**Kick-off: six-axis collaborative robot arm**

Small and mid-sized factories want to load machines and stack boxes beside their people, without a fence. Our present range can't lift a full box across a pallet. We need a bench-mounted six-axis collaborative arm for them.

**Work**
- Reach 1300 mm, measured to the axis of the last joint. Payload 12.5 kg anywhere within it.
- Full payload at full reach takes about a twentieth of the running time. There the tool must still travel at 1.5 m/s.
- Repeatability ±0.1 mm.
- Every joint turns at least 300° each way.
- The tool end measures force and torque in all six directions.

**People**
- ISO 10218-1, with stop functions in two independent channels.
- The arm holds its load when power fails. Someone trapped can be freed by pushing the arm, with power off.
- No cables outside that could snag.

**Place**
- 0 to 50 °C, IP54.
- No more than 40 kg with its 6 m cable, so that two people can set it up.
- A technician can change one joint on site with hand tools.

**Given neighbours**
- Bench: four M8 screws and two 8 mm pins on a 170 mm circle.
- Tool face: ISO 9409-1-50-4-M6. Beside it, an eight-pin M8 socket gives 24 V at 1 A, two digital inputs, two digital outputs and two analogue inputs.
- Our control box: 48 V, 350 W in ordinary use and 615 W lasting at most, behind a 20 A breaker, with an RS-485 bus in the same cable.

**Business**
- 5,000 arms a year.
- Factory cost aim: €8,000 an arm, without control box and pendant.

Processes and suppliers are open.

The designer's answer:

## What full reach asks of the joints

The arm lengths are 612.7 and 571.55 mm, and the last axis stands 119.85 mm beyond: 1304 mm. With the wrist laid outward, the tool face itself gets to 1351 mm, which is the worst place for the load.

| Joint | Payload + links, N m | Gear rated / joint peak | Motor needs (÷101, 70% efficient) | Motor rated / peak |
|---|---|---|---|---|
| Shoulder | 166 + 130 = 296 | 137 / 330 | 4.2 | 3.9 / 12.7 |
| Elbow | 91 + 48 = 139 | 67 / 150 | 2.0 | 1.8 / 5.4 |
| Wrist 1 | 21 + 4 = 25 | 24 / 54 | 0.35 | 0.55 / 1.8 |

The links' shares are estimates, to be checked on the first arm. The base joint lifts nothing and takes the shoulder's drive. Wrists 2 and 3 carry less than wrist 1 and share its drive.

Shoulder, elbow and, just, wrist 1 stand above their gears' rating, the first two above their motors' rating too, but all stay below the joints' peak. The duty may allow this: a twentieth of the time at 296 N m counts as 296 × 0.05^(1/3) = 109 N m towards gear life. A larger gear would suit the load better, but this one is already 142 mm across in a 150 mm housing.

## Main choices

| Question | Taken | Alternative | Why it loses |
|---|---|---|---|
| Gear | Hollow strain wave, 101:1 | Planetary, motor alongside | One arcminute of play is 0.38 mm at full reach |
| Wires | Twist on the joint's axis | Slip rings | Wearing contacts for up to 12.8 A, and endless turning isn't asked for |
| Brake | Star caught by a pin | Spring-applied disc brake | Longer and dearer round a 35 mm hollow shaft, though it catches sooner |
| Large connections | Toothed flanges, clamp ring | Axial screws | Their heads need a flange outside the skin, or a way in through a closed joint |
| Housings | Cast | Milled | A large one starts as a 10.6 kg block |

The cost aim leaves €1,333 a joint, even before tubes and tool. That settles the last row and the brake, and limits us to three joint sizes: two large, one medium, three small.

## One joint, from output to lid

Flange, gear, motor, rear plate, brake, encoders, board and lid lie on one axis. The gear's crossed roller bearing carries the tilting moment; its maker must confirm 330 N m for the large size, and at the base the 606 N m at which the shoulder's brake clutch can slip when power fails. A wave washer preloads the two motor bearings.

Absolute encoder rings sit on motor shaft and output. Nineteen bits at the output are steps of 0.016 mm at full reach. In the three larger joints, an aluminium block leads the transistors' heat into the rear plate and housing.

## Wires through the middle

A full turn twists 145, 123 or 107 mm of wire, by joint size. That is 2480, 2930 or 3360° a metre, just under the 2540, 2990 and 3430° taken as the wires' limits; how many such turns they last must be tested before release. Each pole is therefore several thin wires: three AWG20 as far as the elbow, then two AWG22, then two AWG24. Fuses of 10 A at the elbow and 8 A in each wrist protect the thinner ones. The bus is a separate twisted harness. There are no hoses.

## Holding without power, yet yielding

A spring lifts a pin into the path of a three-armed star on the motor shaft; a solenoid holds it clear. Star, linings and nut end at most 10.3 mm above the rear plate.

The star slips at 4.2, 1.9 or 0.6 N m. Times 101 this gives 424, 192 and 61 N m, above each joint's peak. The price is a drop: the star may turn 120° before it is caught, or 1.2° at the joint. Shoulder, elbow and wrist 1 together can let the tool down by 0.0207 × (1351 + 739 + 167) = 47 mm, and further if an arm only grazes the pin or while the clutch slips. It could crush a hand, so contacts that close without power must short the motors' windings, though in a fast joint only once its clutch has stopped it, as both together could overload the gear; how slowly the arm then sinks is to be worked out.

## Stiff links that fold

The forearm runs 137 mm beside the upper arm, so the tubes pass with 39.5 mm between them. A hand can be caught there, so both the elbow's processors stop it when its motor current shows contact; how hard it still squeezes is to be measured, also while it drops by up to 1.2° before its pin catches it, as the stop ends its torque. Past 166° of elbow, wrist 1 meets the base joint.

Stiffness sets the tubes. The upper one is 110 × 6 mm; with the payload at 1304 mm its bending lowers the tool by 0.26 mm, against 0.49 mm with a 3 mm wall. The forearm, 85 × 3 mm, adds 0.19 mm. Each end is bonded over 25 mm; 330 N m across the upper one gives M/(πr²L) = 1.7 MPa, and 606 N m, where the shoulder's clutch slips, 3.1 MPa. The bond's strength when warm and aged is to be tested.

At a large clamp, M5 screws at 4 N m would pull with about 4 kN. Round the ring that is 2π × 4 = 25 kN inward, and, shared by two flanks, 25/(2 × tan(30° + 8.5°)) = 16 kN along the axis. Peak torque would push teeth of 30° apart with 10 kN. At the base, tilting can add 2 × 330/0.057 = 11.6 kN on one side. Together that is more than such a clamp's pull, so it has class 12.9 screws at 8 N m, which double the pull to 32 kN, and teeth of 60°. When power fails in motion, the clutches of base and shoulder slip only at 424/0.7 = 606 N m, which would make 18.4 + 21.3 = 39.7 kN with 30° teeth, but makes 6.1 + 21.3 = 27.4 kN with these. This connection is to be tested.

A clamp takes 22.5 mm of radius. In a 93 mm wrist that leaves 48 mm, less than the gear's 54 mm bolt circle, so wrists and tool have six radial M4 screws each.

## Force at the tool

Three spokes, 8 × 6 mm, join the tool flange to the wrist, with two shear gauge bridges each: six signals for six loads. At 54 N m a spoke takes 2 × 54/(3 × 0.023) = 1.6 kN and bends at about 150 MPa. 7075-T6 yields at about 500 MPa, which leaves room for single knocks; fatigue at the spokes' fillets is still to be worked out.

## Pieces and processes

| Pieces | Material | Process, and what it asks |
|---|---|---|
| Base | 6061-T6 | Forged, machined, anodised; drafted inside |
| Housings, elbow bend | A356 | Gravity die cast, machined, powder coated; sand cores form rooms wider than their mouths |
| Arm tubes | 6061-T6 | Extruded, seats bored, anodised |
| Tube ends, output flanges, tool flange | 6061-T6 | Turned, milled or drilled, anodised |
| Rear plates, encoder hubs, cable tubes | 6061-T6 | Turned |
| Clamp halves | 7075-T6 | Forged, machined, anodised; overaged from T6 against stress corrosion |
| Sensor body | 7075-T6 | Turned, spokes milled |
| Motor shafts | 42CrMo4 | Turned from tube, ground |
| Brake stars, pins | 42CrMo4 | Blanked or turned, hardened, ground |
| Brake hubs, clutch nuts | 11SMnPb30 | Turned |
| Friction washers, pin springs | Spring steel | Blanked; coiled |
| Solenoid brackets, heat blocks | 6061-T6 | Extruded, sawn, drilled; one constant section, with the bracket's slot and shoulders milled |
| Heat plates, base cover | 5052-H32 | Blanked flat |
| Lids; cable guides; wear rings | PC-ABS; PA6; acetal | Injection moulded |
| Flat rings; gaskets | NBR; foam, EPDM | Compression moulded; die cut |
| Tube liners | PTFE | Cut from tube, flared |
| Boards | FR4 | Six layers in the joints, four in the tool |

Gears, motors, bearings, seals, encoder rings, solenoids, gauges, sockets and screws are bought.

## Building and opening it

Each joint is built complete, without its lid. The base joint is clamped to the base, the base is closed underneath and bolted down, and the arm grows outward: shoulder, upper arm, elbow, bend, forearm, wrists, tool. Lids go on last. To change a joint, open the lids, unplug, and at both ends of the joint slide the rubber ring aside and undo two clamp screws or six radial ones. The power contacts must leave their housings before the wires pass a cable tube, which is slow work.

## Against the brief

| Target | Verdict |
|---|---|
| Reach 1300 mm | Met: 1304 |
| 12.5 kg anywhere | To be tested: by estimate 296 of 330 N m and 139 of 150 with the load centred on the tool face. Centred 100 mm ahead of it, the load takes the elbow to 148 N m, with almost nothing left for speeding up; if the links prove heavier than estimated, the elbow needs a larger gear |
| Duty | To be tested: 109 of 137 N m, before the rest of the cycle |
| 1.5 m/s | To be tested. Shoulder draws 296 × 1.11/0.7 = 470 W; getting up to speed while lifting takes about 1.8 s, as the elbow has only 11 N m to spare |
| ±0.1 mm | To be tested |
| 300° each way | Base and wrists turn 360°, which counts as met once their wires have lasted the twisting; elbow missed, 166°; shoulder missed, as the bench stops the arm. Will the buyer accept these two? More asks for a wider arm on a pedestal |
| Six-way force | To be tested |
| ISO 10218-1, two channels | To be tested; two processors in each joint can each stop it |
| Holds without power | Missed until contacts short the motors' windings: at rest the pins hold the load, but only after the drop described; its full length to be tested |
| Pushed free | Missed, by sums to be tested, with the gear 70% efficient: 424/(0.7 × 1.351) = 448 N sideways at the tool; upward against the full load, where the elbow joint yields first, (192/0.7 + 139)/0.739 = 559 N; for a push at the elbow itself, 990 N or more. Sealed buttons, sunk in all six joints' lids so that no knock drops the arm, must press the solenoids' plungers and so free the pins, with the arm held up meanwhile; how they reach past the brake leads, which can arch over the plungers, is to be worked out, and how hard the shorted motors resist the push is to be tested |
| No outside cables | Met along the arm; a gripper's own lead stays outside |
| 0 to 50 °C, IP54 | To be tested |
| 40 kg | Met: 33.5 with cable |
| Joint change | Hand tools suffice; time to be tested |
| Bench, tool face, socket | Met in size: four M8 screws and two 8 mm pins on 170 mm; four M6 threads on 50 mm round a 31.5 mm recess; eight pins, wired as asked. The 24 V at 1 A is to be tested |
| 350 / 615 W | To be tested; the controller slows moves of several joints to stay within both |
| €8,000 | Not costed; three joint sizes, castings and the simple brake serve it. Suppliers' prices and capacity for 5,000 arms a year must be obtained before release |

The model that follows has neither the shorting contacts nor the buttons of the hand release. To do next:

1. Test the large clamps, their threads and their teeth
2. Choose the shorting contacts and measure the drop
3. Draw and try the hand release
4. Measure how hard the elbow still squeezes
5. Ask the buyer about the joint ranges

All five hold up release, as do the wires' twisting test and the suppliers' prices and capacity.

design.py (build123d, millimetres) builds the pieces and their assembly, and ends with product, the parts list, where each made piece names the folder of its shop programs. Its other words: bodies: what moves as one, the first standing still; joins: how the copies of a body hold; joints: a tree, each at 0 in the pose drawn; stops: copies that meet at the end of a range; couples: gears, screws, belts and cables; followers: pushed along until they touch; springs: their two ends; order: each copy with the way it comes from, and how far; show: about six seconds of the product at work; stands: false if it is held, hung or bolted down; mounted: what a wall, door or bench holds; yearly: how many are made in a year; spec: the ratings, loads, sizes and flows of such a product; drives: what moves each axis; tools: tool points with their payload; harnesses: wires and cables with their ends, holds and runs, cut to length; tolerances: datums, sizes and fits that matter, by piece. Part 1 of 3:

FILE: design.py
"""Six-axis collaborative arm: 1300 mm reach, 12.5 kg payload, hollow strain wave joints in three sizes."""

import math
from dataclasses import dataclass
from functools import cache, partial

from build123d import *


# ---------------------------------------------------------------- axes
SHOULDER_HEIGHT, UPPER_LENGTH, FORE_LENGTH = 180.7, 612.7, 571.55
UPPER_OFFSET, FORE_OFFSET, WRIST_OFFSET = 176, 39, 174.15
WRIST_HEIGHT, TOOL_LENGTH = 119.85, 116.55
AXES = ("base", "shoulder", "elbow", "wrist 1", "wrist 2", "wrist 3")
POSE = (-104, -75, -141.5, 33, 133, -21)  # the controller's angles
LIMIT = 360  # the controller's, each way on every axis; past 166 of the elbow, wrist 1 runs into the base joint
RATIO = 101

# ---------------------------------------------------------------- fits and fasteners
LEAD = 0.5  # lead-in chamfer
EDGE = 0.3  # turned edges that a hand meets are broken by so much
PLAY = 0.02  # on the radius of a pilot or a bonded seat
PITCH = {3: 0.5, 4: 0.7, 5: 0.8, 6: 1, 8: 1.25}
CLEAR = {3: 3.4, 4: 4.5, 5: 5.5, 8: 8.5}
HEAD = {3: 5.5, 4: 7, 5: 8.5, 8: 13}
KEY = {3: 2.5, 4: 3, 5: 4, 8: 6}
BUTTON = {3: (5.7, 1.65, 2), 4: (7.6, 2.2, 2.5)}  # head diameter, height, key
SUNK_HEAD = 8.96  # ISO 10642 M4

# ---------------------------------------------------------------- connections, measured from the middle of their flat ring
RING_THICK, WRIST_RING_THICK, RING_GAP = 1.5, 2.4, 0.2
RING_STRETCH, RING_SQUEEZE = 1.012, 0.5  # it is stretched onto its seat, and a greased lip bends on each shoulder with about 10 N
RING_LIP, LIP_DROP, LIP_THICK = 2.8, 1.4, 1
FLANK, TOOTH_FLANK = 30, 60  # of ridges and of face teeth, from the connection's plane; flatter teeth would push the clamp open
RIDGE_IN, RIDGE_HIGH, RIDGE_HALF, NECK_WALL, NECK_FILLET = 13, 3.5, 2.5, 6, 1.2
PORT_WEB, PORT_HAUNCH = 7, 4  # from a clamp neck to the casting's skin
TOOTH_TIP, HOLLOW_FACE, TOOTH_ROOT, TOOTH_RELIEF = -1.2, 0.5, 0.8, 1.3
TOOTH_FLAT, INDEX_FLAT = 1, 5
INDEX_HOLLOW = 5.6  # the wide tooth's flanks stand 0.26 clear, so that only the evenly spaced, like teeth bear
INDEX_PIN, INDEX_PROUD = (3, 10), 4.5  # in the wide tooth: turned wrongly, the ridges stand too far apart for the clamp
CLAMP_HALF, CLAMP_SLIT, CLAMP_SCREW_IN, CLAMP_SEAT, CLAMP_POCKET, POCKET_CORNER = 6.5, 1, 7.5, 9, 9.2, 0.5
CLAMP_SCREW, CLAMP_RELIEF = 25, 6  # the thread begins so far down, so that 16 mm of the screw stretch; class 12.9, precoated, 8 N m
SPIGOT_R, SPIGOT_STOP, RADIAL_SINK, HEAD_SEAT, SEAT_CORNER = 39, 3, 2.5, 8, 2  # screwed wrist connections
SUNK_ANGLES, PLAIN_ANGLES = (90, 273), (30, 150, 210, 330)  # one of the first two screws is off the pitch, so a wrist fits one way only
WEAR_THICK, WEAR_GAP, WEAR_R, WEAR_DEEP = 0.9, 0.3, 43, 3

# ---------------------------------------------------------------- common to all joints
LID_WALL, BEAD_OUT, BEAD_HIGH, LID_EDGE, LID_FULL = 2.2, 1.9, 3.7, 12, 2.5
SKIRT, SKIRT_PLAY = -2, 0.75  # the skirt reaches down over the housing's rim, which takes knocks on the lid; play for casting (0.4), coat (0.07) and moulding (0.15)
FOAM_SHEET, LID_GAP = 2, 1.4  # self-adhesive closed-cell EPDM, squeezed by a third behind the lid's skirt
RECESS_R, LID_DRAFT, LID_WASHER = 3.3, 1.5, 0.5
BULKHEAD, SEAL_WIDE, BEARING_WIDE, BEARING_HIGH = 4, 4, 7, 6
PLATE_THICK, PLATE_PILOT, PRELOAD_GAP, RIB_WIDE = 6, 1.5, 0.8, 9
WAVE_THICK, WAVE_FREE = 0.3, 2  # the wave washer in that gap
GROOVE_WIDE, GROOVE_DEEP = 1.4, 0.75  # in cords, for the O-rings in the gear's two mounting faces: squeezed by a quarter, three quarters full
PILOT_DEEP, OUTPUT_GRIP, FLAT_DEEP = 2.5, 6.4, 0.8
TUBE_WALL, TUBE_STEP, STEADY_WIDE, STEADY_HIGH = 1, 0.5, 4, 3  # the cable tube, and the ball bearing that steadies it
LINER_WALL, LINER_FLARE = 0.5, 1.4  # a PTFE tube lines the cable tube, and is flared over both its ends
STAR_UP, STAR_THICK, STAR_ARMS, STAR_TIP, STAR_PLAY, STAR_GAP = 3.2, 1.5, 3, 2, 0.2, 0.7
STAR_HRC = 52  # 1850 MPa; in a stop from full speed, one arm and the ring spring up the star's own 0.12 J and the clutch's torque at 1120 MPa or less
FRICTION_WIDE, WASHER_THICK, LINING_THICK, CLUTCH_FLAT, NUT_THICK, NUT_PITCH = 6, 1, 0.5, 1, 3, 1
CIRCLIP = {19: (1.2, 18), 24: (1.2, 22.9), 34: (1.5, 32.3)}  # DIN 471, by the shaft: thickness, groove
PIN_D, PIN_HEAD, PIN_HEAD_THICK, PIN_IDLE, PIN_STROKE, PIN_TOP = 5, 12, 2.4, 0.4, 2.4, 11.5
SPRING_D, SPRING_WIRE, SPRING_FREE, SPRING_COILS, SPRING_POCKET = 6, 0.35, 10, 4, 3  # 0.9 to 1.4 N
SOLENOID_D, SOLENOID_HIGH, NOSE_D, NOSE_LONG, NOSE_PITCH, PLUNGER_D, ROD_D = 13, 14, 8, 4, 0.75, 6, 2.5
BRACKET, BRACKET_TOWER, BRACKET_RELIEF, BRACKET_BOLT = (11, 26, 18.5), 12, 3, (1.5, 9.8)
FITTING_GRIP, BLOCK_GRIP, FITTING_SCREW = 11.5, 12.1, 16  # the M3 screws of solenoid bracket and heat block; the block's stay clear of the stator's sleeve
SHAFT_UP, STEADY_UP, MAGNET_UP, MAGNET_THICK, BOARD_UP, BOARD_THICK = 10.5, 11.8, 18.6, 1.5, 20, 1.6  # above the rear plate
POLE, TRACK_PITCH, TRACK_EDGE, POLE_PAIRS = 1.28, 3.6, 1.5, {"output": 32, "motor": 64}  # two-track nonius rings for iC-MU readers
HUB_SPIGOT, PRESS, PRESS_BAND = 5, 0.025, "h6"  # the encoder hub's; on the radius of its press fit, 0.015 to 0.05 tight in the shaft's H7 seat
SPACER_HIGH, HEAT_THICK, HEAT_ARM, HEAT_HUB, FET_HIGH, PAD_THICK = 3, 1.5, 8, 4.5, 1, 2.5
POST_AF, POST_STUD, LID_POST_STUD = 5, 6, 10
CABLE_NOTCH, LEAD_RISE, LEAD_ROOF = 14, 38, 1.2  # the motor's leads run so far out under a roof of the rear plate: drawn taut, they clear the brake star by 2 or more
GUIDE_WALL, GUIDE_PLAY, GUIDE_SUNK, GUIDE_PEG, GUIDE_PEG_AT = 0.9, 0.1, 2, (2.5, 3.5), (-1.5, 9.5)  # a shield between the port's wires and the brake star
TIE_UP, TIE_POST, TIE_POST_Y, TIE_BAR = 25.5, (2.6, 4), 4.3, 1.5  # two posts in that shield, for the ties of power wires and bus
BLOCK, BLOCK_BOLT, BLOCK_PAD = (18, 30, 18.8), (-4.5, 5), 1.5  # leads the heat of the two larger bridges into the rear plate and the housing

# ---------------------------------------------------------------- base, tubes and tool
FOOT_R, FOOT_HIGH, CONE_TOP = 95, 25, 84
FOOT_BOLT_R, NOTCH_FLOOR, NOTCH_R, NOTCH_OPEN, BOLT_SINK = 85, 27.5, 7.5, 55, 8.5
BELL_R, BELL_HIGH, BELL_DRAFT = 68, 66, 5
LEDGE_R, LEDGE_Z, EARTH_R, EARTH_ANGLE = 41, 81, 46, 150  # carries the earth screw
MOUNT, MOUNT_FLOOR, MOUNT_SEAT, MOUNT_SPOT = (13, 8, 5.8), 2, 70.8, (7, 2)  # a tie mount hangs on a standoff under that ledge, in front of the socket
COVER_R, COVER_SINK, COVER_THICK, COVER_BOLT_R, COVER_SCREWS = 77, 4.5, 1.5, 72, 6
GASKET_SHEET, GASKET = 1, 0.8  # the cover's gasket, free and squeezed
SOCKET_Z, SOCKET_FACE, SOCKET_THREAD, SOCKET_SPOT, SOCKET_IN = 42, 84, 20, 27, 20
UPPER_R, UPPER_WALL, UPPER_FLARE, UPPER_LIP = 55, 6, 27, 8
FORE_R, FORE_WALL, FORE_FLARE, FORE_LIP = 42.5, 3, 19, 6
TUBE_LAP, END_WALL, LAP_STOCK, BOND_LINE = 25, 4, 0.5, 0.06  # epoxy in a bored seat, 1.7 MPa at the shoulder's peak torque
LAP_KEY, KEY_SUNK, KEY_FROM = (4, 8), 0.8, 3  # a round key clocks each end in its tube
TOOL_R, TOOL_WALL, TOOL_CHAMFER, TOOL_STEP = 45, 3, 3, 6.5
ISO_SPIGOT, ISO_CIRCLE, ISO_RECESS, ISO_DEEP = 63, 50, 31.5, 6.2  # ISO 9409-1-50-4-M6
TOOL_SOCKET_Z, TOOL_SOCKET_FACE, TOOL_SOCKET_IN, TOOL_SOCKET_THREAD, TOOL_SOCKET_COLLAR = -81, 44.2, 11, 12, (14, 1.5)
CAP_D, CAP_HIGH, CAP_EDGE, CAP_THREAD = 11, 2.5, 1, 4.5  # the socket's screw cap
TOOL_FLOOR, TOOL_LEDGE, SPOKE_TOP, SPOKE_THICK, SPOKE_WIDE = -100, -90, -93, 6, 8
SENSOR_BORE, SENSOR_RIM, SENSOR_HUB, HUB_BOLT_R, TOOL_BOARD_BOLT_R = 36, 28, 18, 13, 31.5
DOWEL_D, DOWEL_LONG = 4, 12  # clocks the tool flange, and takes what its screws' friction leaves of the peak torque
HUB_PLAY = 0.06  # on the pilot's radius: room for the dowel holes' scatter
O_RING_Z, O_RING_CORD, O_RING_ROOM, O_RING_GROOVE = -71, 1.5, 1.2, 2
SPOKE_ANGLES, SPOKE_FILLET = (60, 180, 300), 2.2


def tan(degrees):
    return math.tan(math.radians(degrees))


def polar(radius, degrees, z=0.0):
    return radius * math.cos(math.radians(degrees)), radius * math.sin(math.radians(degrees)), z


def spaced(count):
    """Even angles, half a pitch off +x."""
    return [(k + 0.5) * 360 / count for k in range(count)]


@dataclass(eq=False)
class Size:
    """A joint size. Its frame: z along the axis toward the lid, the output toward -z, x out through the port."""

    name: str
    r: float
    out: float  # to the middle of the flat ring at the output
    port: float  # to the middle of the flat ring at the port
    band: float
    blend: tuple  # radius between barrel and port: in the crotch, on the flank
    rim: tuple  # height on the axis, slant
    top: tuple  # of the lid: height on the axis, slant
    taper: float
    post_r: float
    post_angles: tuple
    lid_screw: int
    screw_sink: float
    wall: float
    gear: tuple  # catalogue size, diameter, length, outer ring's length, circular spline's diameter
    gear_bolts: tuple  # circle, count, length
    output_bolts: tuple  # the two smaller gears are ordered with these threads in place of the catalogue's sixteen
    o_rings: tuple  # bore and cord, against the housing and against the output flange
    bolt: int
    motor: tuple  # diameter, bore, stack, end winding
    shaft: tuple  # diameter, bore
    tube: float  # the cable tube's turned ends
    spout: float  # how far it stands out of the flange, so that the wires have 145, 123 or 107 mm on the axis to twist in
    hub_seat: float  # in the shaft, for the encoder hub
    seal_high: float
    preload: tuple  # the waves of the motor bearings' washer, and its least force as fitted
    clutch: tuple  # the disc spring's thickness, and the slip torque that its nut is set to
    star_form: tuple  # the width of its ring and of an arm's root, and the radius between them
    lead_notch: float
    plate_bolt: int
    plate_angles: tuple
    pin: tuple  # the brake pin's radius and angle
    lead_angle: float
    bridge_x: float
    fuse: float  # where the 48 V goes on in wires that the control box's breaker doesn't protect
    sockets: dict  # x, y, turn
    torque: tuple  # the gear's rating at full speed, and the joint's peak
    speed: float
    motor_torque: tuple
    grams: tuple  # flexspline, circular spline, wave generator, stator, rotor

    def __post_init__(self):
        self.clamped = self.band > 2 * CLAMP_HALF
        self.half = self.band / 2
        self.end = self.half - self.out + (RING_GAP if self.clamped else WEAR_THICK + WEAR_GAP)
        self.seat_r = self.r - (RING_THICK if self.clamped else WRIST_RING_THICK)
        self.ridge_r = self.r - RIDGE_IN
        self.neck_r = self.ridge_r - RIDGE_HIGH
        self.mouth_r = self.neck_r - NECK_WALL if self.clamped else SPIGOT_R - SPIGOT_STOP
        self.teeth = self.output_bolts[1]
        self.room_r = self.r - self.wall
        self.gear_r, self.spline_r, self.pitch_r = self.gear[1] / 2, self.gear[4] / 2, self.gear[0] * 2.54 / 2
        self.gear_face = -self.out + (TOOTH_RELIEF + self.bolt + 0.3 + OUTPUT_GRIP if self.clamped else self.half + 2)
        self.gear_back = self.gear_face + self.gear[2]
        self.gear_front = self.gear_back - self.gear[3]
        self.nose_top = self.gear_face + 0.4
        self.cam = (self.gear_face + 4.6, self.gear_face + self.gear[2] / 2 + 1)
        self.bolt_ring = self.gear_back + 2 * self.bolt + 1
        self.shaft_r = self.shaft[0] / 2
        self.cam_r, self.nose_r, self.rotor_r = self.shaft_r - 0.5, self.shaft_r - 1.5, self.shaft_r + 2
        self.bearing_r = self.shaft_r + BEARING_HIGH
        self.hub_r = self.bearing_r + self.wall
        self.front_bearing = self.gear_back + SEAL_WIDE + 1
        self.stator_r = self.motor[0] / 2
        self.stack = self.front_bearing + BEARING_WIDE + 1
        self.stack_top = self.stack + self.motor[2]
        self.winding_top = self.stack_top + self.motor[3]
        self.plate = self.winding_top + 1 + PLATE_THICK
        self.sleeve_top = self.plate - PLATE_THICK + PLATE_PILOT
        self.rear_bearing = self.plate - 2.5 - BEARING_WIDE
        self.star = self.plate + STAR_UP
        self.star_r = self.shaft_r + self.star_form[0]
        self.disc = self.clutch[0]
        self.disc_high = round(1.4 * self.disc, 1)  # half flat
        self.clutch_foot = self.star - LINING_THICK - WASHER_THICK
        self.clutch_top = self.star + STAR_THICK + LINING_THICK + WASHER_THICK
        self.nut = self.clutch_top + self.disc_high
        self.clip_thick = CIRCLIP[2 * self.cam_r][0]
        self.journal_r = self.shaft_r - PLAY / 2
        self.flange_face = -self.out + (TOOTH_RELIEF if self.clamped else -self.half)
        self.seal_floor = self.gear_face - SEAL_WIDE - 0.5
        self.tube_foot = self.flange_face - self.spout
        self.tube_long = self.plate + MAGNET_UP - self.tube_foot
        self.plug_hole = self.tube - 2 * (TUBE_WALL + LINER_WALL)  # in liner, board and heat plate
        self.board = self.plate + BOARD_UP
        self.board_r = self.room_r - 0.7
        self.board_top = self.board + BOARD_THICK
        self.heat = self.board_top + SPACER_HIGH
        self.bridge = (16, 26) if self.clamped else (12, 20)  # the six transistors under the thermal pad
        self.lead_r = self.stator_r - (4.5 if self.clamped else 6.5)
        self.rise_r = max(self.lead_r, LEAD_RISE)
        self.notch_x = self.stator_r + 2 + CABLE_NOTCH / 2
        self.lid_floor = self.lid_screw - 5.8 if self.lid_screw < 10 else 3


LARGE = Size("Large", r=75, out=87, port=UPPER_OFFSET - 87, band=14, blend=(4, 30), rim=(55, 18), top=(84.5, 4), taper=3.5,
             post_r=64.5, post_angles=(25, 90, 155, 205, 270, 335), lid_screw=8, screw_sink=7, wall=4,
             gear=(32, 142, 42, 26, 110), gear_bolts=(132, 12, 35), output_bolts=(100, 16, 16), o_rings=((118, 1.5), (86, 1.5)), bolt=5,
             motor=(115, 72, 25, 8), shaft=(35, 24), tube=15, spout=13, hub_seat=26, seal_high=5, preload=(5, 35), clutch=(0.8, 4.2), star_form=(4, 8, 18), lead_notch=9,
             plate_bolt=4, plate_angles=(60, 120, 240, 300),
             pin=(42, 302), lead_angle=112, bridge_x=-40, fuse=0,
             sockets={"port power": (43, 8, 90), "port bus": (43, -7, 90), "tube power": (18, 30, 0), "tube bus": (-15, 28, 0),
                      "motor": (-38, 35, 0), "brake": (12, -52, 0)},
             torque=(137, 330), speed=120, motor_torque=(3.9, 12.7), grams=(1350, 1200, 350, 750, 320))
MEDIUM = Size("Medium", r=59, out=69, port=68, band=14, blend=(1.5, 22), rim=(38.5, 21.5), top=(66.5, 5), taper=1.8,
              post_r=50.5, post_angles=(45, 135, 225, 315), lid_screw=12, screw_sink=5.3, wall=3.5,
              gear=(25, 110, 34, 22.5, 85), gear_bolts=(102, 12, 30), output_bolts=(74, 12, 12), o_rings=((90, 1.5), (65, 1)), bolt=4,
              motor=(85, 62, 15, 5), shaft=(25, 17), tube=15, spout=13, hub_seat=19, seal_high=4, preload=(4, 30), clutch=(0.7, 1.9), star_form=(3.5, 7, 12), lead_notch=9,
              plate_bolt=4, plate_angles=(65, 155, 205, 295),
              pin=(34.5, 270), lead_angle=80, bridge_x=-38, fuse=10,
              sockets={"port power": (35, 10, 90), "port bus": (33, -9, 90), "tube power": (13.5, -32, 270), "tube bus": (8, 23, 0),
                       "motor": (-13, 37, 0), "brake": (17, -44, 0)},
              torque=(67, 150), speed=180, motor_torque=(1.8, 5.4), grams=(620, 530, 160, 290, 190))
SMALL = Size("Small", r=46.5, out=62, port=WRIST_HEIGHT - 62, band=10, blend=(5, 9), rim=(33, 22), top=(54, 4), taper=1.6,
             post_r=38.4, post_angles=(60, 180, 300), lid_screw=8, screw_sink=4.3, wall=3.5,
             gear=(17, 80, 26.5, 15, 60), gear_bolts=(74, 12, 20), output_bolts=(54, 12, 12), o_rings=((65, 1.5), (46, 1)), bolt=3,
             motor=(60, 39, 13, 5.5), shaft=(20, 14), tube=12, spout=5, hub_seat=16, seal_high=4, preload=(3, 15), clutch=(0.5, 0.6), star_form=(3.5, 7, 12), lead_notch=7,
             plate_bolt=3, plate_angles=(35, 145, 215, 325),
             pin=(34.5, 270), lead_angle=99, bridge_x=-25, fuse=8,
             sockets={"port power": (29, 14, 90), "port bus": (29, -13, 90), "tube power": (5.75, 32, 180), "tube bus": (-2, -21, 0),
                      "motor": (-22.5, 24, 45), "brake": (-17, -32, 90)},
             torque=(24, 54), speed=180, motor_torque=(0.55, 1.8), grams=(270, 220, 70, 150, 65))
SIZES = (LARGE, LARGE, MEDIUM, SMALL, SMALL, SMALL)
LONG_PORT = WRIST_OFFSET - FORE_OFFSET - SMALL.out  # wrist 2
BEND_PORT = UPPER_OFFSET - FORE_OFFSET - MEDIUM.out
BEND_R = BEND_PORT - MEDIUM.half
BASE_TOP = SHOULDER_HEIGHT - LARGE.out
UPPER_TUBE = UPPER_LENGTH - LARGE.port - MEDIUM.port - LARGE.half - MEDIUM.half - UPPER_FLARE - UPPER_LIP
FORE_TUBE = FORE_LENGTH - BEND_PORT - SMALL.port - MEDIUM.half - SMALL.half - FORE_FLARE - FORE_LIP
RIDGE_ROOT = RIDGE_HALF + RIDGE_HIGH * tan(FLANK)
UP, DOWN = (0, 0, 1), (0, 0, -1)


@dataclass
class Feed:
    """The 48 V wires into a joint or the tool: fine strands in thin PTFE, several to a pole, each on a contact of its own."""

    amps: float  # with all that lies behind it at rated torque and speed and 70% efficient, up to the control box's 615 W
    awg: int
    count: int
    bundle: float


# The three sizes bear 21, 10.5 and 8 A, and 2540, 2990 and 3430 degrees of twist a metre
FEEDS = (*3 * [Feed(12.8, 20, 3, 4)], Feed(7.5, 22, 2, 2.8), *(Feed(amps, 24, 2, 2.4) for amps in (5.3, 3, 0.7)))
BUS_BUNDLE, BUNDLE_GAP = 1.9, 0.2


def side_by_side(bundle):
    """Where the power wires and the bus lie, across a hold."""
    return (BUS_BUNDLE + BUNDLE_GAP) / 2, -(bundle + BUNDLE_GAP) / 2


# ================================================================ features that many pieces share
@dataclass
class Bore:
    """A drilled hole. With thread it is tapped so deep, d being the thread's size; sink is a counterbore's diameter and depth, cone a countersink's diameter."""

    at: tuple
    along: tuple
    d: float
    depth: float
    thread: float = 0
    fine: float = 0
    sink: tuple = None
    cone: float = 0
    reamed: bool = False

    @property
    def pitch(self):
        return self.fine or PITCH[self.d]

    @property
    def core(self):
        return round(self.d - self.pitch, 1) if self.thread else self.d


def drill(bores):
    tools = []
    for b in bores:
        mouth, before = Plane(b.at, z_dir=b.along), Plane(b.at, z_dir=b.along).offset(-0.6 if b.sink else 0)
        tools.append(Solid.make_cylinder(b.core / 2, b.depth, mouth))
        if b.thread:
            tools.append(Solid.make_cylinder(b.d / 2, b.thread, mouth))
        if b.sink:
            tools.append(Solid.make_cylinder(b.sink[0] / 2, b.sink[1] + 0.6, before))
        if b.cone:
            tools.append(Solid.make_cone(b.cone / 2 + 1, 1, b.cone / 2, mouth.offset(-1)))
    add(tools, mode=Mode.SUBTRACT)


class Round(float):
    """The radius of a profile's corner."""


def corner_points(profile):
    """The points of each corner of a closed profile, in which (r, z, c) has a chamfer c, and (r, z, Round(c)) a radius."""
    for before, here, after in zip(profile[-1:] + profile, profile, profile[1:] + profile):
        at = Vector(here[:2])
        a, b = ((Vector(other[:2]) - at).normalized() for other in (before, after))
        if len(here) == 2:
            points = [at]
        elif isinstance(here[2], Round):
            half = a.get_angle(b) / 2
            centre = at + (a + b).normalized() * (here[2] / math.sin(math.radians(half)))
            spoke = at + a * (here[2] / tan(half)) - centre
            points = [centre + spoke.rotate(Axis.Z, math.copysign(180 - 2 * half, b.cross(a).Z) * k / 6) for k in range(7)]
        else:
            points = [at + a * here[2], at + b * here[2]]
        yield [(p.X, p.Y) for p in points]


def corners(profile):
    return [point for corner in corner_points(profile) for point in corner]


def outline(profile, plane=Plane.XZ):
    points = list(corner_points(profile))
    with BuildSketch(plane) as sketch:
        with BuildLine():
            for here, after in zip(points, points[1:] + points):
                if len(here) == 2:
                    Line(here)
                elif len(here) > 2:
                    ThreePointArc(here[::3])
                Line(here[-1], after[0])
        make_face()
    return sketch.sketch


def lifted(profile, by):
    return [(r, z + by, *more) for r, z, *more in profile]


def ring_profile(inner, outer, low, high):
    return [(inner, low), (outer, low), (outer, high), (inner, high)]


def make_turned(profile):
    with BuildPart() as part:
        revolve(outline(profile), Axis.Z)
    return part.part


def make_ring(inner, outer, high):
    return make_turned(ring_profile(inner, outer, 0, high))


def port_plane(port):
    return Plane((port, 0, 0), x_dir=UP, z_dir=(1, 0, 0))


def rim_plane(j, above=0.0):
    return Plane((0, 0, j.rim[0] + above), x_dir=(1, 0, tan(j.rim[1])), z_dir=(-tan(j.rim[1]), 0, 1))


QUARTERS = (((0, -1), (1, -1), (1, 0)), ((1, 0), (1, 1), (0, 1)), ((0, 1), (-1, 1), (-1, 0)), ((-1, 0), (-1, -1), (0, -1)))
ARC = (1, math.sqrt(0.5), 1)


def conic_loft(rails, weights, quarters=QUARTERS):
    """Faces lofted between elliptic rails: straight between two, or as a conic that the middle one of three draws out."""
    return [Face.make_bezier_surface([[rail(*c) for c in quarter] for rail in rails], [[w * a for a in ARC] for w in weights]) for quarter in quarters]


def closed(faces):
    return Solid(Shell(faces)).fix()


# ================================================================ connections
def toothed_edge(j):
    """From the bore over the tooth ring and the clamp ridge to the edge of the flat ring."""
    return [(j.mouth_r, TOOTH_RELIEF), (j.mouth_r, TOOTH_TIP), (j.ridge_r, TOOTH_TIP), (j.ridge_r, RIDGE_HALF), (j.neck_r, RIDGE_ROOT), (j.neck_r, j.half)]


def port_edge(j):
    """From the edge of the flat ring to the bore: a clamp ridge, or the collar that takes a spigot."""
    if j.clamped:
        return [(j.ridge_r, -j.half), (j.neck_r, -j.half, Round(NECK_FILLET)), (j.neck_r, -RIDGE_ROOT), (j.ridge_r, -RIDGE_HALF), (j.ridge_r, HOLLOW_FACE), (j.mouth_r, HOLLOW_FACE)]
    return [(j.seat_r, -j.half), (j.seat_r, j.half), (SPIGOT_R, j.half, LEAD), (SPIGOT_R, -j.half), (j.mouth_r, -j.half)]


def port_profile(j):
    edge = port_edge(j)
    return [(edge[0][0], -j.half - 1), *edge, (j.mouth_r, -j.half - 1)]


def tooth_flats(j, index=INDEX_FLAT):
    """Each tooth's angle and the width of its tip; the first is the wider indexing tooth."""
    return [(k * 360 / j.teeth, TOOTH_FLAT if k else index) for k in range(j.teeth)]


@cache
def tooth_wedges(j, index=INDEX_HOLLOW):
    """The hollows that take the face teeth. They are 0.3 deeper than the teeth, so that only the flanks bear."""
    floor, top = TOOTH_TIP - 0.3, TOOTH_ROOT + 0.1
    run = (top - floor) / tan(TOOTH_FLANK)
    with BuildPart() as wedges:
        for angle, flat in tooth_flats(j, index):
            half = flat / 2 - (TOOTH_TIP - floor) / tan(TOOTH_FLANK)
            vee = [(-half - run, top), (-half, floor), (half, floor), (half + run, top)]
            across = Plane(polar(j.mouth_r - 1.5, angle), x_dir=polar(1, angle + 90), z_dir=polar(1, angle))
            extrude(outline(vee, across), j.ridge_r - j.mouth_r + 2.5, dir=across.z_dir)
    return wedges.part


@cache
def tooth_gaps(j):
    with BuildPart() as gaps:
        revolve(outline(ring_profile(j.mouth_r - 0.5, j.ridge_r + 0.5, TOOTH_TIP - 0.1, TOOTH_ROOT)), Axis.Z)
        add(tooth_wedges(j, INDEX_FLAT), mode=Mode.SUBTRACT)
    return gaps.part


def index_seat(j, plane=Plane.XY):
    return Bore(tuple(plane.from_local_coords((j.neck_r - NECK_WALL / 2, 0, TOOTH_TIP))), tuple(plane.z_dir), INDEX_PIN[0], INDEX_PIN[1] - INDEX_PROUD + 0.7, reamed=True)


def index_hole(j, plane):
    return Bore(tuple(plane.from_local_coords((j.neck_r - NECK_WALL / 2, 0, TOOTH_TIP))), tuple(-plane.z_dir), CLEAR[INDEX_PIN[0]], INDEX_PROUD + 0.7)


def radial(plane, radius, angle, *sizes, **kinds):
    at = plane.from_local_coords(polar(radius, angle))
    return Bore(tuple(at), tuple((plane.origin - at).normalized()), *sizes, **kinds)


def collar_bores(plane):
    through = SMALL.seat_r - SPIGOT_R + 0.5
    return ([radial(plane, SMALL.seat_r, a, CLEAR[4], through, cone=SUNK_HEAD) for a in SUNK_ANGLES]
            + [radial(plane, SMALL.seat_r - RADIAL_SINK, a, CLEAR[4], through - RADIAL_SINK) for a in PLAIN_ANGLES])


def head_seats():
    """Notches in a collar for the button heads, open toward its end, so that all are milled in one set-up."""
    with BuildPart() as seats:
        with BuildSketch(Plane.XY.offset(-HEAD_SEAT / 2)):
            with Locations([Rot(Z=a) * Pos(SMALL.seat_r, 0) for a in PLAIN_ANGLES]):
                RectangleRounded(2 * RADIAL_SINK, HEAD_SEAT + 2 * SEAT_CORNER, SEAT_CORNER)
        extrude(amount=SMALL.band)
    return seats.part


def spigot_bores(plane):
    return [radial(plane, SPIGOT_R, a, 4, 10.5, thread=9) for a in SUNK_ANGLES + PLAIN_ANGLES]


def clamp_profile(j):
    jaw, floor = j.neck_r + 0.7, j.ridge_r + 0.3
    wide, narrow = (RIDGE_HALF + (j.ridge_r - r) * tan(FLANK) for r in (jaw, floor))
    return [(jaw, -CLAMP_HALF), (j.seat_r, -CLAMP_HALF, LEAD), (j.seat_r, CLAMP_HALF, LEAD), (jaw, CLAMP_HALF), (jaw, wide), (floor, narrow), (floor, -narrow), (jaw, -wide)]


def clamp_bores(j):
    x, tip = j.r - CLAMP_SCREW_IN, CLAMP_SCREW - CLAMP_SEAT - CLAMP_SLIT
    return [Bore((x, CLAMP_SEAT, 0), (0, -1, 0), CLEAR[5], CLAMP_SEAT - CLAMP_SLIT + 0.2),
            Bore((-x, CLAMP_SLIT, 0), (0, 1, 0), 5, tip + 2.6, thread=tip + 1.3, sink=(5.2, CLAMP_RELIEF))]


def make_clamp_half(j):
    with BuildPart() as pocket:
        with BuildSketch(Plane((j.r - CLAMP_SCREW_IN + 10, CLAMP_SEAT, 0), x_dir=(1, 0, 0), z_dir=(0, 1, 0))):
            SlotCenterToCenter(20, CLAMP_POCKET)
        extrude(amount=j.r)
        fillet(pocket.faces().sort_by(Axis.Y)[0].edges(), POCKET_CORNER)
    with BuildPart() as clamp:
        revolve(outline(clamp_profile(j)), Axis.Z)
        split(bisect_by=Plane((0, CLAMP_SLIT, 0), z_dir=(0, 1, 0)))
        add(pocket.part, mode=Mode.SUBTRACT)
        drill(clamp_bores(j))
    return clamp.part


def flat_ring_profile(j):
    bore, outer, edge = round(j.seat_r / RING_STRETCH, 1), j.r - 0.2, j.half + RING_SQUEEZE
    root, tip = edge - RING_LIP, outer - LIP_DROP
    side = [(outer, root), (tip, edge), (tip - LIP_THICK, edge), (outer - LIP_THICK - 0.2, root), (bore, root - 0.5)]
    return [(r, -z) for r, z in side[::-1]] + side


def make_flat_ring(j):
    return make_turned(flat_ring_profile(j))


def wear_ring_profile():
    face, bore, seat = -WEAR_THICK, SPIGOT_R + 0.5, WEAR_R - 0.15
    return [(bore, face), (SMALL.r, face), (SMALL.r, 0), (seat, 0), (seat, WEAR_DEEP - 0.3, LEAD), (bore, WEAR_DEEP - 0.3)]


def make_wear_ring():
    return make_turned(wear_ring_profile())


# ================================================================ housings and lids
@cache
def tee(j, low, high, reach):
    """A housing's skin: the barrel from low to high and the port out to reach, with a blend that widens toward the flanks."""
    r, (crotch, flank) = j.r, j.blend
    run_out = lambda x: x + flank + (crotch - flank) * x / r
    far = 3 * r
    with BuildPart() as barrel:
        with Locations((0, 0, low)):
            Cylinder(r, high - low, rotation=(0, 0, 180), align=(Align.CENTER, Align.CENTER, Align.MIN))
        extrude(outline([(0, -flank), (far, -run_out(far)), (far, run_out(far)), (0, flank)]), far, both=True, mode=Mode.SUBTRACT)
    with BuildPart() as branch:
        add(Solid.make_cylinder(r, reach, port_plane(0)))
        extrude(outline([(flank, 0), (run_out(far), -far), (run_out(far), far)]), far, both=True, mode=Mode.INTERSECT)
    faces = [*barrel.faces().filter_by(GeomType.CYLINDER), *barrel.faces().filter_by(Axis.Z), *branch.faces().filter_by(GeomType.CYLINDER), *branch.faces().filter_by(Axis.X)]
    for side in (1, -1):
        rails = (lambda c, s: (r * c, r * s, side * run_out(r * c)), lambda c, s: (r * c, r * s, side * r * c), lambda c, s: (run_out(r * c), r * s, side * r * c))
        faces += conic_loft(rails, ARC, QUARTERS[:2])
        y = side * r
        arcs = [Edge.make_bezier((0, y, z), (0, y, 0), (flank, y, 0), weights=list(ARC)) for z in (flank, -flank)]
        faces.append(Face(Wire([*arcs, Edge.make_line((0, y, flank), (0, y, -flank))])))
    return closed(faces)


def gear_seat_edge(j, stock=0.0):
    """The bore that takes the gear, from the housing's end to the shaft seal."""
    mouth = [(j.gear_r + LEAD, j.end), (j.gear_r, j.end + LEAD)] if j.clamped else [(WEAR_R, j.end), (WEAR_R, j.end + WEAR_DEEP), (j.gear_r, j.end + WEAR_DEEP, LEAD)]
    mouth = [(j.gear_r - stock, j.end - stock)] if stock else mouth
    return [*mouth, (j.gear_r - stock, j.gear_back - stock), (j.shaft_r + j.seal_high - stock, j.gear_back - stock, LEAD)]


def bearing_seat_edge(j, stock=0.0):
    top, seat = j.front_bearing + BEARING_WIDE, j.bearing_r + PLAY - stock
    return [(j.shaft_r + j.seal_high - stock, j.front_bearing + stock), (seat, j.front_bearing + stock), (seat, top, LEAD), (j.hub_r, top)]


def stator_seat_edge(j, stock=0.0):
    ledge = j.stator_r - 1.5
    return [(ledge, j.sleeve_top + stock)] if stock else [(ledge, j.stack), (j.stator_r, j.stack), (j.stator_r, j.sleeve_top, LEAD)]


def housing_room(j, port, stock=0.0):
    """All that is hollow in a housing; stock is left on the faces that are machined."""
    floor, sleeve, top, back = j.gear_back + BULKHEAD, j.stator_r + j.wall, j.sleeve_top + stock, port - j.half - (PORT_WEB if j.clamped else j.wall)
    gear_seat = gear_seat_edge(j, stock)
    with BuildPart() as side_room:
        add(Solid.make_cylinder(j.room_r - 0.5, back, port_plane(0)))
        if j.clamped:
            chamfer(side_room.edges().sort_by(Axis.X)[-1], PORT_HAUNCH)
        with Locations((0, 0, -0.6 * j.r)):
            Box(4 * j.r, 0.7 * j.r, j.r, align=(Align.CENTER, Align.CENTER, Align.MAX), mode=Mode.SUBTRACT)
        add(Solid.make_cylinder(j.mouth_r, port + j.half, port_plane(0)))
        add(Solid.make_cylinder(j.r - 0.2, 2 * j.r, Plane((0, 0, j.bolt_ring), x_dir=(-1, 0, 0), z_dir=DOWN)), mode=Mode.SUBTRACT)
    with BuildPart() as room:
        bored = [(j.room_r, top + 1), (j.room_r - 1.2, top + 2.5)] if stock else [(j.room_r, top + 1)]
        revolve(outline([(0, j.bolt_ring), (j.room_r, j.bolt_ring, 1.2), *bored, (bored[-1][0], 2 * j.r), (0, 2 * j.r)], Plane.XZ.rotated((0, 0, 180))), Axis.Z)
        add(side_room.part)
        revolve(outline([(0, j.bolt_ring), (sleeve + 1.2, j.bolt_ring), (sleeve - 1, j.bolt_ring + 2.2), (0, j.bolt_ring + 2.2)]), Axis.Z, mode=Mode.SUBTRACT)
        with BuildSketch(Plane.XY.offset(j.bolt_ring)):  # the motor's sleeve and its ribs
            Circle(sleeve)
            for angle in j.plate_angles:
                with Locations(Rot(Z=angle)):
                    Rectangle((j.r if 90 < angle < 270 else j.room_r) - 1, RIB_WIDE, align=(Align.MIN, Align.CENTER))
        extrude(amount=top - j.bolt_ring, mode=Mode.SUBTRACT)
        revolve(outline([(0, gear_seat[0][1]), *gear_seat, *bearing_seat_edge(j, stock), (j.hub_r, floor, 1), (j.stator_r - 1.5, floor, 1),
                         *stator_seat_edge(j, stock), (j.stator_r + 1, top), (j.stator_r + 1, top + 1), (0, top + 1)]), Axis.Z)
    return room.part


def plate_bolt_r(j):
    return j.stator_r + 5.5


def housing_bores(j, port):
    ring, deep = j.bolt_ring - j.gear_back, 2 * j.plate_bolt + 3
    gear = [Bore(polar(j.gear_bolts[0] / 2, a, j.gear_back), UP, j.bolt, ring + 3.5, thread=ring + 2) for a in spaced(j.gear_bolts[1])]
    plate = [Bore(polar(plate_bolt_r(j), a, j.sleeve_top), DOWN, j.plate_bolt, deep + 1.5, thread=deep) for a in j.plate_angles]
    return gear + plate + ([index_hole(j, port_plane(port))] if j.clamped else collar_bores(port_plane(port)))


def make_housing(j, port):
    with BuildPart() as housing:
        add(tee(j, j.end, 1.5 * j.r, port - j.half))
        chamfer([*housing.faces().sort_by(Axis.Z)[0].edges(), *housing.faces().sort_by(Axis.X)[-1].edges()], EDGE)
        split(bisect_by=rim_plane(j), keep=Keep.BOTTOM)
        add(port_plane(port) * make_turned(port_profile(j)))
        add(housing_room(j, port), mode=Mode.SUBTRACT)
        add(port_plane(port) * (tooth_wedges(j) if j.clamped else head_seats()), mode=Mode.SUBTRACT)
        drill(housing_bores(j, port))
    return housing.part


def lid_body(j, rings):
    """A lid's form through rings (radius, plane, height above it): straight up to the last three, which round the shoulder."""
    rail = lambda r, plane, up: lambda c, s: (r * c, r * s, plane[0] + up + r * c * tan(plane[1]))
    rails = [rail(*ring) for ring in rings]
    faces = conic_loft(rails[-3:], (1, LID_FULL, 1))
    for pair in zip(rails[:-3], rails[1:-2]):
        faces += conic_loft(pair, (1, 1))
    for end in (rails[0], rails[-1]):
        faces.append(Face(Wire([Edge.make_bezier(*(end(*c) for c in quarter), weights=list(ARC)) for quarter in QUARTERS])))
    return closed(faces)


def lid_post_length(j, angle):
    """In whole millimetres, so that each screw lies about as deep under the leaning top."""
    seat = j.top[0] + polar(j.post_r, angle)[0] * tan(j.top[1]) - j.screw_sink
    return round(seat - j.lid_floor - j.heat - HEAT_THICK)


def lid_seat(j, angle):
    return j.heat + HEAT_THICK + lid_post_length(j, angle) + j.lid_floor


def screw_recess(j, angle, radius, floor):
    """A drafted notch round a lid screw, open upward and outward."""
    with BuildPart() as recess:
        with BuildSketch(Plane(polar(j.post_r + 10, angle, floor), x_dir=polar(1, angle))):
            SlotCenterToCenter(20, 2 * radius)
        extrude(amount=25, taper=-LID_DRAFT)
    return recess.part


def lid_outside(j):
    corner = j.r - j.taper
    with BuildPart() as outside:
        add(lid_body(j, [(j.r + BEAD_OUT, j.rim, SKIRT), (j.r + BEAD_OUT - 0.1, j.rim, SKIRT + BEAD_HIGH), (j.r + 0.2, j.rim, SKIRT + BEAD_HIGH + 1.6),
                         (corner, j.top, 0), (corner - LID_EDGE, j.top, 0)]))
        add([screw_recess(j, a, RECESS_R, lid_seat(j, a)) for a in j.post_angles], mode=Mode.SUBTRACT)
    return outside.part


def skirt_relief(j):
    """Over the port, the skirt ends above the housing's blend."""
    return Solid.make_cylinder(j.r + j.blend[0], 0.2 * j.r, port_plane(0.9 * j.r).rotated((180, 0, 0)))


def lid_room(j):
    corner = j.r - j.taper - LID_WALL
    with BuildPart() as room:
        add(lid_body(j, [(j.r + SKIRT_PLAY + 0.05, j.rim, SKIRT - 1), (j.r + SKIRT_PLAY - 0.05, j.rim, LID_GAP), (j.r + 0.4 - LID_WALL, j.rim, LID_GAP),
                         (corner, j.top, -LID_WALL), (corner + LID_WALL - LID_EDGE, j.top, -LID_WALL)]))
        add(skirt_relief(j))
        add([screw_recess(j, a, RECESS_R + 1.6, lid_seat(j, a) - j.lid_floor) for a in j.post_angles], mode=Mode.SUBTRACT)
    return room.part


def lid_bores(j):
    return [Bore(polar(j.post_r, a, lid_seat(j, a)), DOWN, CLEAR[3], j.lid_floor) for a in j.post_angles]


def make_lid(j):
    with BuildPart() as lid:
        add(lid_outside(j))
        add(lid_room(j), mode=Mode.SUBTRACT)
        drill(lid_bores(j))
    return lid.part


def make_gasket(j):
    stretch = math.hypot(1, tan(j.rim[1]))
    with BuildPart() as gasket:
        with BuildSketch():
            Ellipse((j.r - 0.1) * stretch, j.r - 0.1)
            Ellipse((j.r - 3.3) * stretch, j.r - 3.3, mode=Mode.SUBTRACT)
        extrude(amount=FOAM_SHEET)
    return gasket.part


# ================================================================ the drive
WRIST_OUTPUT = Plane((0, 0, -SMALL.out), x_dir=(-1, 0, 0), z_dir=UP)


def flange_profile(j):
    top, bore = j.gear_face + PILOT_DEEP, j.tube / 2 + PLAY
    if j.clamped:
        outside = [*lifted(toothed_edge(j), -j.out), (j.ridge_r, j.half - j.out), (j.ridge_r, top, LEAD)]
    else:
        outside = [(SPIGOT_R - PLAY, j.flange_face, LEAD), (SPIGOT_R - PLAY, top, LEAD)]
    return [(bore, j.flange_face, LEAD), *outside, (j.spline_r, top, LEAD), (j.spline_r, j.gear_face), (j.nose_r + j.seal_high, j.gear_face, LEAD),
            (j.nose_r + j.seal_high, j.seal_floor), (bore, j.seal_floor, 0.2)]


def flange_bores(j):
    thick = j.gear_face - j.flange_face
    bolts = [Bore(polar(j.output_bolts[0] / 2, a, j.flange_face), UP, CLEAR[j.bolt], thick, sink=(HEAD[j.bolt] + 0.5, thick - OUTPUT_GRIP)) for a in spaced(j.output_bolts[1])]
    return bolts + [index_seat(j, Plane.XY.offset(-j.out))] * j.clamped


def make_output_flange(j):
    with BuildPart() as flange:
        revolve(outline(flange_profile(j)), Axis.Z)
        if j.clamped:
            add(Pos(0, 0, -j.out) * tooth_gaps(j), mode=Mode.SUBTRACT)
        else:
            drill(spigot_bores(WRIST_OUTPUT))
        drill(flange_bores(j))
    return flange.part


def shaft_profile(j):
    nose, tail, bore, cam, rotor = j.gear_face - SEAL_WIDE + 0.5, j.plate + SHAFT_UP, j.shaft[1] / 2, j.cam_r - PLAY, j.rotor_r - PLAY
    shoulder, collar, crest = j.front_bearing + BEARING_WIDE, j.rotor_r + 1, j.shaft_r - PLAY
    floor, low, high = CIRCLIP[2 * j.cam_r][1] / 2, j.cam[0] - j.clip_thick, j.cam[0] + 0.1
    return [(bore, nose), (j.nose_r, nose, LEAD), (j.nose_r, j.nose_top), (cam, j.nose_top, 0.3), (cam, low), (floor, low), (floor, high), (cam, high),
            (cam, j.cam[1]), (j.journal_r, j.cam[1]), (j.journal_r, shoulder), (rotor, shoulder, 0.3), (rotor, j.stack_top), (collar, j.stack_top),
            (collar, j.rear_bearing, 1.2), (j.journal_r, j.rear_bearing), (j.journal_r, j.clutch_top - WASHER_THICK), (crest, j.clutch_top), (crest, tail, 0.3),
            (j.hub_seat / 2, tail, 0.3), (j.hub_seat / 2, tail - HUB_SPIGOT - 0.5), (bore, tail - HUB_SPIGOT - 0.5)]


def make_motor_shaft(j):
    with BuildPart() as shaft:
        revolve(outline(shaft_profile(j)), Axis.Z)
        with Locations((j.cam_r - FLAT_DEEP, 0, j.cam[1])):  # the flat that drives the wave generator
            Box(5, j.shaft[0], j.gear[2], align=(Align.MIN, Align.CENTER, Align.MAX), mode=Mode.SUBTRACT)
        with Locations((j.shaft_r - CLUTCH_FLAT, 0, j.clutch_foot - 0.5)):  # the flat that drives the friction washers
            Box(5, j.shaft[0], SHAFT_UP, align=(Align.MIN, Align.CENTER, Align.MIN), mode=Mode.SUBTRACT)
    return shaft.part


def cable_tube_profile(j):
    """The long end is bonded in the output flange; the short one takes the bearing and the encoder ring against its shoulder."""
    r, low, high = j.tube / 2, j.seal_floor - j.tube_foot, j.plate + STEADY_UP - j.tube_foot
    return [(r - TUBE_WALL, 0, 0.3), (r, 0, 0.3), (r, low), (r + TUBE_STEP, low), (r + TUBE_STEP, high), (r, high), (r, j.tube_long, 0.3), (r - TUBE_WALL, j.tube_long, 0.3)]


def make_cable_tube(j):
    return make_turned(cable_tube_profile(j))


def make_tube_liner(j):
    bore = j.plug_hole / 2
    foot = [(bore, -LINER_WALL, Round(1)), (bore + LINER_FLARE, -LINER_WALL), (bore + LINER_FLARE, 0), (bore + LINER_WALL, 0, 0.3)]
    return make_turned(foot + [(r, j.tube_long - z, *more) for r, z, *more in foot[::-1]])


def track_r(ring):
    """Midway between an encoder ring's master track and the nonius track inside it."""
    return POLE_PAIRS[ring] * POLE / math.pi - TRACK_PITCH / 2


def ring_radii(ring):
    return [round(track_r(ring) + side * (TRACK_PITCH / 2 + TRACK_EDGE), 1) for side in (-1, 1)]


def encoder_hub_profile(j):
    """From the rear plate's top: a spigot in the shaft, the seat of the cable tube's bearing, and a dish with the pilot and face for the motor's ring."""
    bore, spigot, seat = j.tube / 2 + 2 * TUBE_STEP, j.hub_seat / 2 + PRESS, j.tube / 2 + STEADY_HIGH + 0.005
    (pilot, rim), face, neck = ring_radii("motor"), MAGNET_UP - MAGNET_THICK, max(seat + 2, j.shaft_r - 1)
    return [(bore, SHAFT_UP - HUB_SPIGOT), (spigot, SHAFT_UP - HUB_SPIGOT, 0.3), (spigot, SHAFT_UP), (neck, SHAFT_UP), (neck, face - 3), (rim, face - 3), (rim, face),
            (pilot - PLAY, face), (pilot - PLAY, face + 1, 0.3), (pilot - 1.5, face + 1), (pilot - 1.5, face - 1), (seat, face - 1, 0.3), (seat, STEADY_UP - 0.4), (bore, STEADY_UP - 0.4)]


def make_encoder_hub(j):
    return make_turned(encoder_hub_profile(j))


def notches(j, lead_r):
    """Ways past the rear plate and the board, for the wires from the port and the motor's leads: radius, angle, width."""
    return [(j.notch_x, 0, CABLE_NOTCH), (lead_r, j.lead_angle, j.lead_notch)]


def notch_sketch(j, lead_r):
    with BuildSketch() as sketch:
        for radius, angle, width in notches(j, lead_r):
            with Locations(Rot(0, 0, angle) * Pos(radius + j.r / 2, 0)):
                SlotCenterToCenter(j.r, width)
    return sketch.sketch


def guide_frame(j):
    return Pos(j.notch_x, 0, j.plate)


GUIDE_PEGS = [(GUIDE_PEG_AT[0], side * GUIDE_PEG_AT[1], 0) for side in (1, -1)]
GUIDE_R = CABLE_NOTCH / 2 - GUIDE_PLAY


def make_cable_guide():
    """It lines the notches from the rear plate up to the board, and ends in two posts that the wires are tied to. Its pegs stand in the plate, and the board lies over its wings."""
    (x, y), (peg, peg_long), top = GUIDE_PEG_AT, GUIDE_PEG, TIE_UP + TIE_POST[1] + TIE_BAR
    on_foot = (Align.CENTER, Align.MIN)
    with BuildPart() as guide:
        with BuildSketch(Plane.XY.offset(-GUIDE_SUNK)):
            Circle(GUIDE_R)
            split(bisect_by=Plane.YZ.offset(x + peg / 2), keep=Keep.BOTTOM)
        extrude(amount=GUIDE_SUNK + top)
        with BuildSketch(Plane.YZ):
            with Locations((0, TIE_UP)):
                Rectangle(CABLE_NOTCH, TIE_POST[1], align=on_foot)
                with GridLocations(2 * TIE_POST_Y, 0, 2, 1):
                    Rectangle(*TIE_POST, align=on_foot, mode=Mode.SUBTRACT)
        extrude(amount=-CABLE_NOTCH, mode=Mode.SUBTRACT)
        with BuildSketch():
            with Locations((x, 0)):
                SlotCenterToCenter(2 * y + 1, peg + 0.1, rotation=90)
        extrude(amount=BOARD_UP - GUIDE_PLAY)
        with BuildSketch():
            with Locations(GUIDE_PEGS):
                Circle(peg / 2 + 0.04)
        extrude(amount=-peg_long)
        chamfer(guide.edges().group_by(Axis.Z)[0], 0.3)
        with BuildSketch():
            with Locations((GUIDE_R, 0)):
                SlotCenterToCenter(2 * GUIDE_R, 2 * (GUIDE_R - GUIDE_WALL))
        extrude(amount=2 * top, both=True, mode=Mode.SUBTRACT)
    return guide.part


def plate_profile(j):
    """The rear bearing's outer ring slides in an H7 seat, under the wave washer."""
    under, lip, edge = j.plate - PLATE_THICK, j.rear_bearing + BEARING_WIDE + PRELOAD_GAP, j.room_r - 1.2
    return [(j.bearing_r, j.rear_bearing, LEAD), (j.hub_r, j.rear_bearing), (j.hub_r, under), (j.stator_r - PLAY, under, 0.3), (j.stator_r - PLAY, j.sleeve_top),
            (edge, j.sleeve_top), (edge, j.plate, LEAD), (j.bearing_r - 2.5, j.plate), (j.bearing_r - 2.5, lip), (j.bearing_r, lip)]


def pin_frame(j):
    return Rot(Z=j.pin[1]) * Pos(j.pin[0], 0, j.plate)

def fitting_places(j):
    """Where the solenoid bracket and the heat block are screwed to the rear plate."""
    x, y = BRACKET_BOLT
    return [pin_frame(j) * Pos(x, side * y) for side in (1, -1)] + [Pos(j.bridge_x, 0, j.plate) * Pos(b.at[:2]) for b in heat_block_bores() if j.clamped]


def plate_bores(j):
    tapped = [polar(j.post_r, a, j.plate) for a in j.post_angles] + [tuple(at.position) for at in fitting_places(j)]
    return [*(Bore(polar(plate_bolt_r(j), a, j.plate), DOWN, CLEAR[j.plate_bolt], PLATE_THICK) for a in j.plate_angles),
            *(Bore(at, DOWN, 3, PLATE_THICK + 2, thread=PLATE_THICK + 1.2) for at in tapped),
            *(Bore(tuple((guide_frame(j) * Pos(at)).position), DOWN, GUIDE_PEG[0], PLATE_THICK + 1) for at in GUIDE_PEGS),
            Bore(polar(*j.pin, j.plate), DOWN, 2.5, PLATE_THICK + 1, sink=(SPRING_D + 0.5, SPRING_POCKET))]


def make_rear_plate(j):
    with BuildPart() as plate:
        revolve(outline(plate_profile(j)), Axis.Z)
        extrude(notch_sketch(j, j.rise_r), j.r, both=True, mode=Mode.SUBTRACT)
        if j.rise_r > j.lead_r:
            extrude(Pos(Z=j.plate - LEAD_ROOF) * notch_sketch(j, j.lead_r), -PLATE_THICK, mode=Mode.SUBTRACT)
        drill(plate_bores(j))
    return plate.part


def brake_hub_profile(j):
    """It backs the clutch against the rear bearing's inner ring."""
    foot, bore, sleeve, rim = j.rear_bearing + BEARING_WIDE, j.journal_r + PLAY, j.shaft_r + 1.9, j.shaft_r + FRICTION_WIDE / 2
    return [(bore, foot, 0.3), (sleeve, foot), (sleeve, j.clutch_foot - 1.5), (rim, j.clutch_foot - 1.5), (rim, j.clutch_foot), (bore, j.clutch_foot)]


def make_brake_hub(j):
    return make_turned(brake_hub_profile(j))


def make_brake_star(j, thick=STAR_THICK):
    """A light ring that flows into three arms of nearly even strength."""
    (_, root, blend), foot, tip = j.star_form, j.star_r - 1, j.pin[0] - PIN_D / 2 - STAR_GAP
    with BuildPart() as star:
        with BuildSketch() as sketch:
            Circle(j.star_r)
            with PolarLocations(0, STAR_ARMS):
                Polygon((foot, -root / 2), (tip, -STAR_TIP / 2), (tip, STAR_TIP / 2), (foot, root / 2), align=None)
            fillet([v for v in sketch.vertices() if v.center().length < j.star_r + 1], blend)
            fillet([v for v in sketch.vertices() if v.center().length > tip], 0.8)
            Circle(j.shaft_r + STAR_PLAY, mode=Mode.SUBTRACT)
        extrude(amount=thick)
    return star.part


def make_friction_washer(j):
    with BuildPart() as washer:
        with BuildSketch():
            Circle(j.shaft_r + FRICTION_WIDE)
            Circle(j.shaft_r + 0.1, mode=Mode.SUBTRACT)
            with Locations((j.shaft_r - CLUTCH_FLAT + 0.1, 0)):
                Rectangle(2 * CLUTCH_FLAT, j.shaft_r, align=(Align.MIN, Align.CENTER))
        extrude(amount=WASHER_THICK)
    return washer.part


def clutch_nut_profile(j, bore):
    rim = j.shaft_r + FRICTION_WIDE
    return [(bore, 0), (rim, 0), (rim, NUT_THICK, 0.3), (bore, NUT_THICK)]


def clutch_nut_bores(j):
    """For a face spanner."""
    return [Bore(polar(j.shaft_r + FRICTION_WIDE / 2, a, NUT_THICK), DOWN, 2.5, NUT_THICK) for a in spaced(2)]


def make_clutch_nut(j):
    with BuildPart() as nut:
        revolve(outline(clutch_nut_profile(j, j.shaft_r)), Axis.Z)
        drill(clutch_nut_bores(j))
    return nut.part


PIN_FOOT = STAR_UP - PIN_IDLE - PIN_HEAD_THICK
BRACKET_ROOF = STAR_UP - PIN_IDLE + PIN_STROKE


def brake_pin_profile():
    """From the rear plate's top, with the brake released: the head lies under the star. An arm that only grazes its chamfer pushes it back for the next gap."""
    stem, head = PIN_D / 2 - PLAY, STAR_UP - PIN_IDLE
    return [(0, PIN_FOOT), (PIN_HEAD / 2, PIN_FOOT), (PIN_HEAD / 2, head, LEAD), (stem, head, Round(LEAD)), (stem, PIN_TOP, 0.3), (0, PIN_TOP)]


def make_brake_pin():
    return make_turned(brake_pin_profile())


def make_brake_spring():
    return make_ring(SPRING_D / 2 - SPRING_WIRE, SPRING_D / 2, SPRING_POCKET + PIN_FOOT)


def bracket_section():
    """Radius from the pin and height; the star's arms pass under the step."""
    half, high = BRACKET[0] / 2, BRACKET[2]
    return [(BRACKET_RELIEF - half, 0), (half, 0), (half, high), (-half, high), (-half, BRACKET_ROOF), (BRACKET_RELIEF - half, BRACKET_ROOF)]


def bracket_bores():
    """The pin's only guide, the solenoid's thread, and two screw holes."""
    x, y = BRACKET_BOLT
    return [Bore((0, 0, BRACKET_ROOF), UP, PIN_D, BRACKET[2] - BRACKET_ROOF, cone=PIN_D + 1.2, reamed=True),
            Bore((0, 0, BRACKET[2]), DOWN, NOSE_D, NOSE_LONG + 1.5, thread=NOSE_LONG + 0.3, fine=NOSE_PITCH),
            *(Bore((x, side * y, 0), UP, CLEAR[3], FITTING_GRIP) for side in (1, -1))]


def make_solenoid_bracket():
    with BuildPart() as bracket:
        extrude(outline(bracket_section()), BRACKET[1] / 2, both=True)
        Box(BRACKET[0], PIN_HEAD + 1, 2 * BRACKET_ROOF, mode=Mode.SUBTRACT)
        with Locations([(0, side * (BRACKET_TOWER + BRACKET[1]) / 2, FITTING_GRIP) for side in (1, -1)]):
            Box(*BRACKET, align=(Align.CENTER, Align.CENTER, Align.MIN), mode=Mode.SUBTRACT)
        drill(bracket_bores())
    return bracket.part


def heat_block_section():
    """The brake star's arms pass under the step."""
    half, high = BLOCK[0] / 2, BLOCK[2]
    return [(-half, 0), (0, 0), (0, BRACKET_ROOF), (half, BRACKET_ROOF), (half, high), (-half, high)]


def heat_block_bores():
    return [Bore((BLOCK_BOLT[0], side * BLOCK_BOLT[1], BLOCK[2]), DOWN, CLEAR[3], BLOCK[2], sink=(HEAD[3] + 0.5, BLOCK[2] - BLOCK_GRIP)) for side in (1, -1)]


def make_heat_block():
    with BuildPart() as block:
        extrude(outline(heat_block_section()), BLOCK[1] / 2, both=True)
        drill(heat_block_bores())
    return block.part


def post_places(j):
    return [polar(j.post_r, a)[:2] for a in j.post_angles]


def make_drive_board(j):
    with BuildPart() as board:
        with BuildSketch():
            Circle(j.board_r)
            Circle(j.plug_hole / 2, mode=Mode.SUBTRACT)
            add(notch_sketch(j, j.rise_r), mode=Mode.SUBTRACT)
            with Locations(post_places(j)):
                Circle(1.6, mode=Mode.SUBTRACT)
            with Locations(Rot(0, 0, j.pin[1]) * Pos(j.pin[0], 0)):  # the solenoid stands clear of the board
                Circle(SOLENOID_D / 2 + 0.75, mode=Mode.SUBTRACT)
                if not j.clamped:
                    Rectangle(j.r, SOLENOID_D + 1.5, align=(Align.MIN, Align.CENTER), mode=Mode.SUBTRACT)
        extrude(amount=BOARD_THICK)
    return board.part


def make_heat_plate(j):
    with BuildPart() as plate:
        with BuildSketch():
            Circle(j.plug_hole / 2 + HEAT_HUB)
            for angle in j.post_angles:
                with Locations(Rot(0, 0, angle) * Pos(j.post_r / 2, 0)):
                    SlotCenterToCenter(j.post_r, HEAT_ARM)
            reach = j.bridge[0] / 2 + 2 - j.bridge_x  # the fan over the bridge
            spread = min(a for a in (*j.post_angles, 155) if a > 90) if 180 not in j.post_angles else 152
            Polygon((0, 0), (-reach, -reach * tan(spread)), (-reach, reach * tan(spread)), align=None)
            Circle(j.post_r + HEAT_ARM / 2 - 0.1, mode=Mode.INTERSECT)
            Circle(j.plug_hole / 2, mode=Mode.SUBTRACT)
            with Locations(post_places(j)):
                Circle(1.6, mode=Mode.SUBTRACT)
        extrude(amount=HEAT_THICK)
    return plate.part
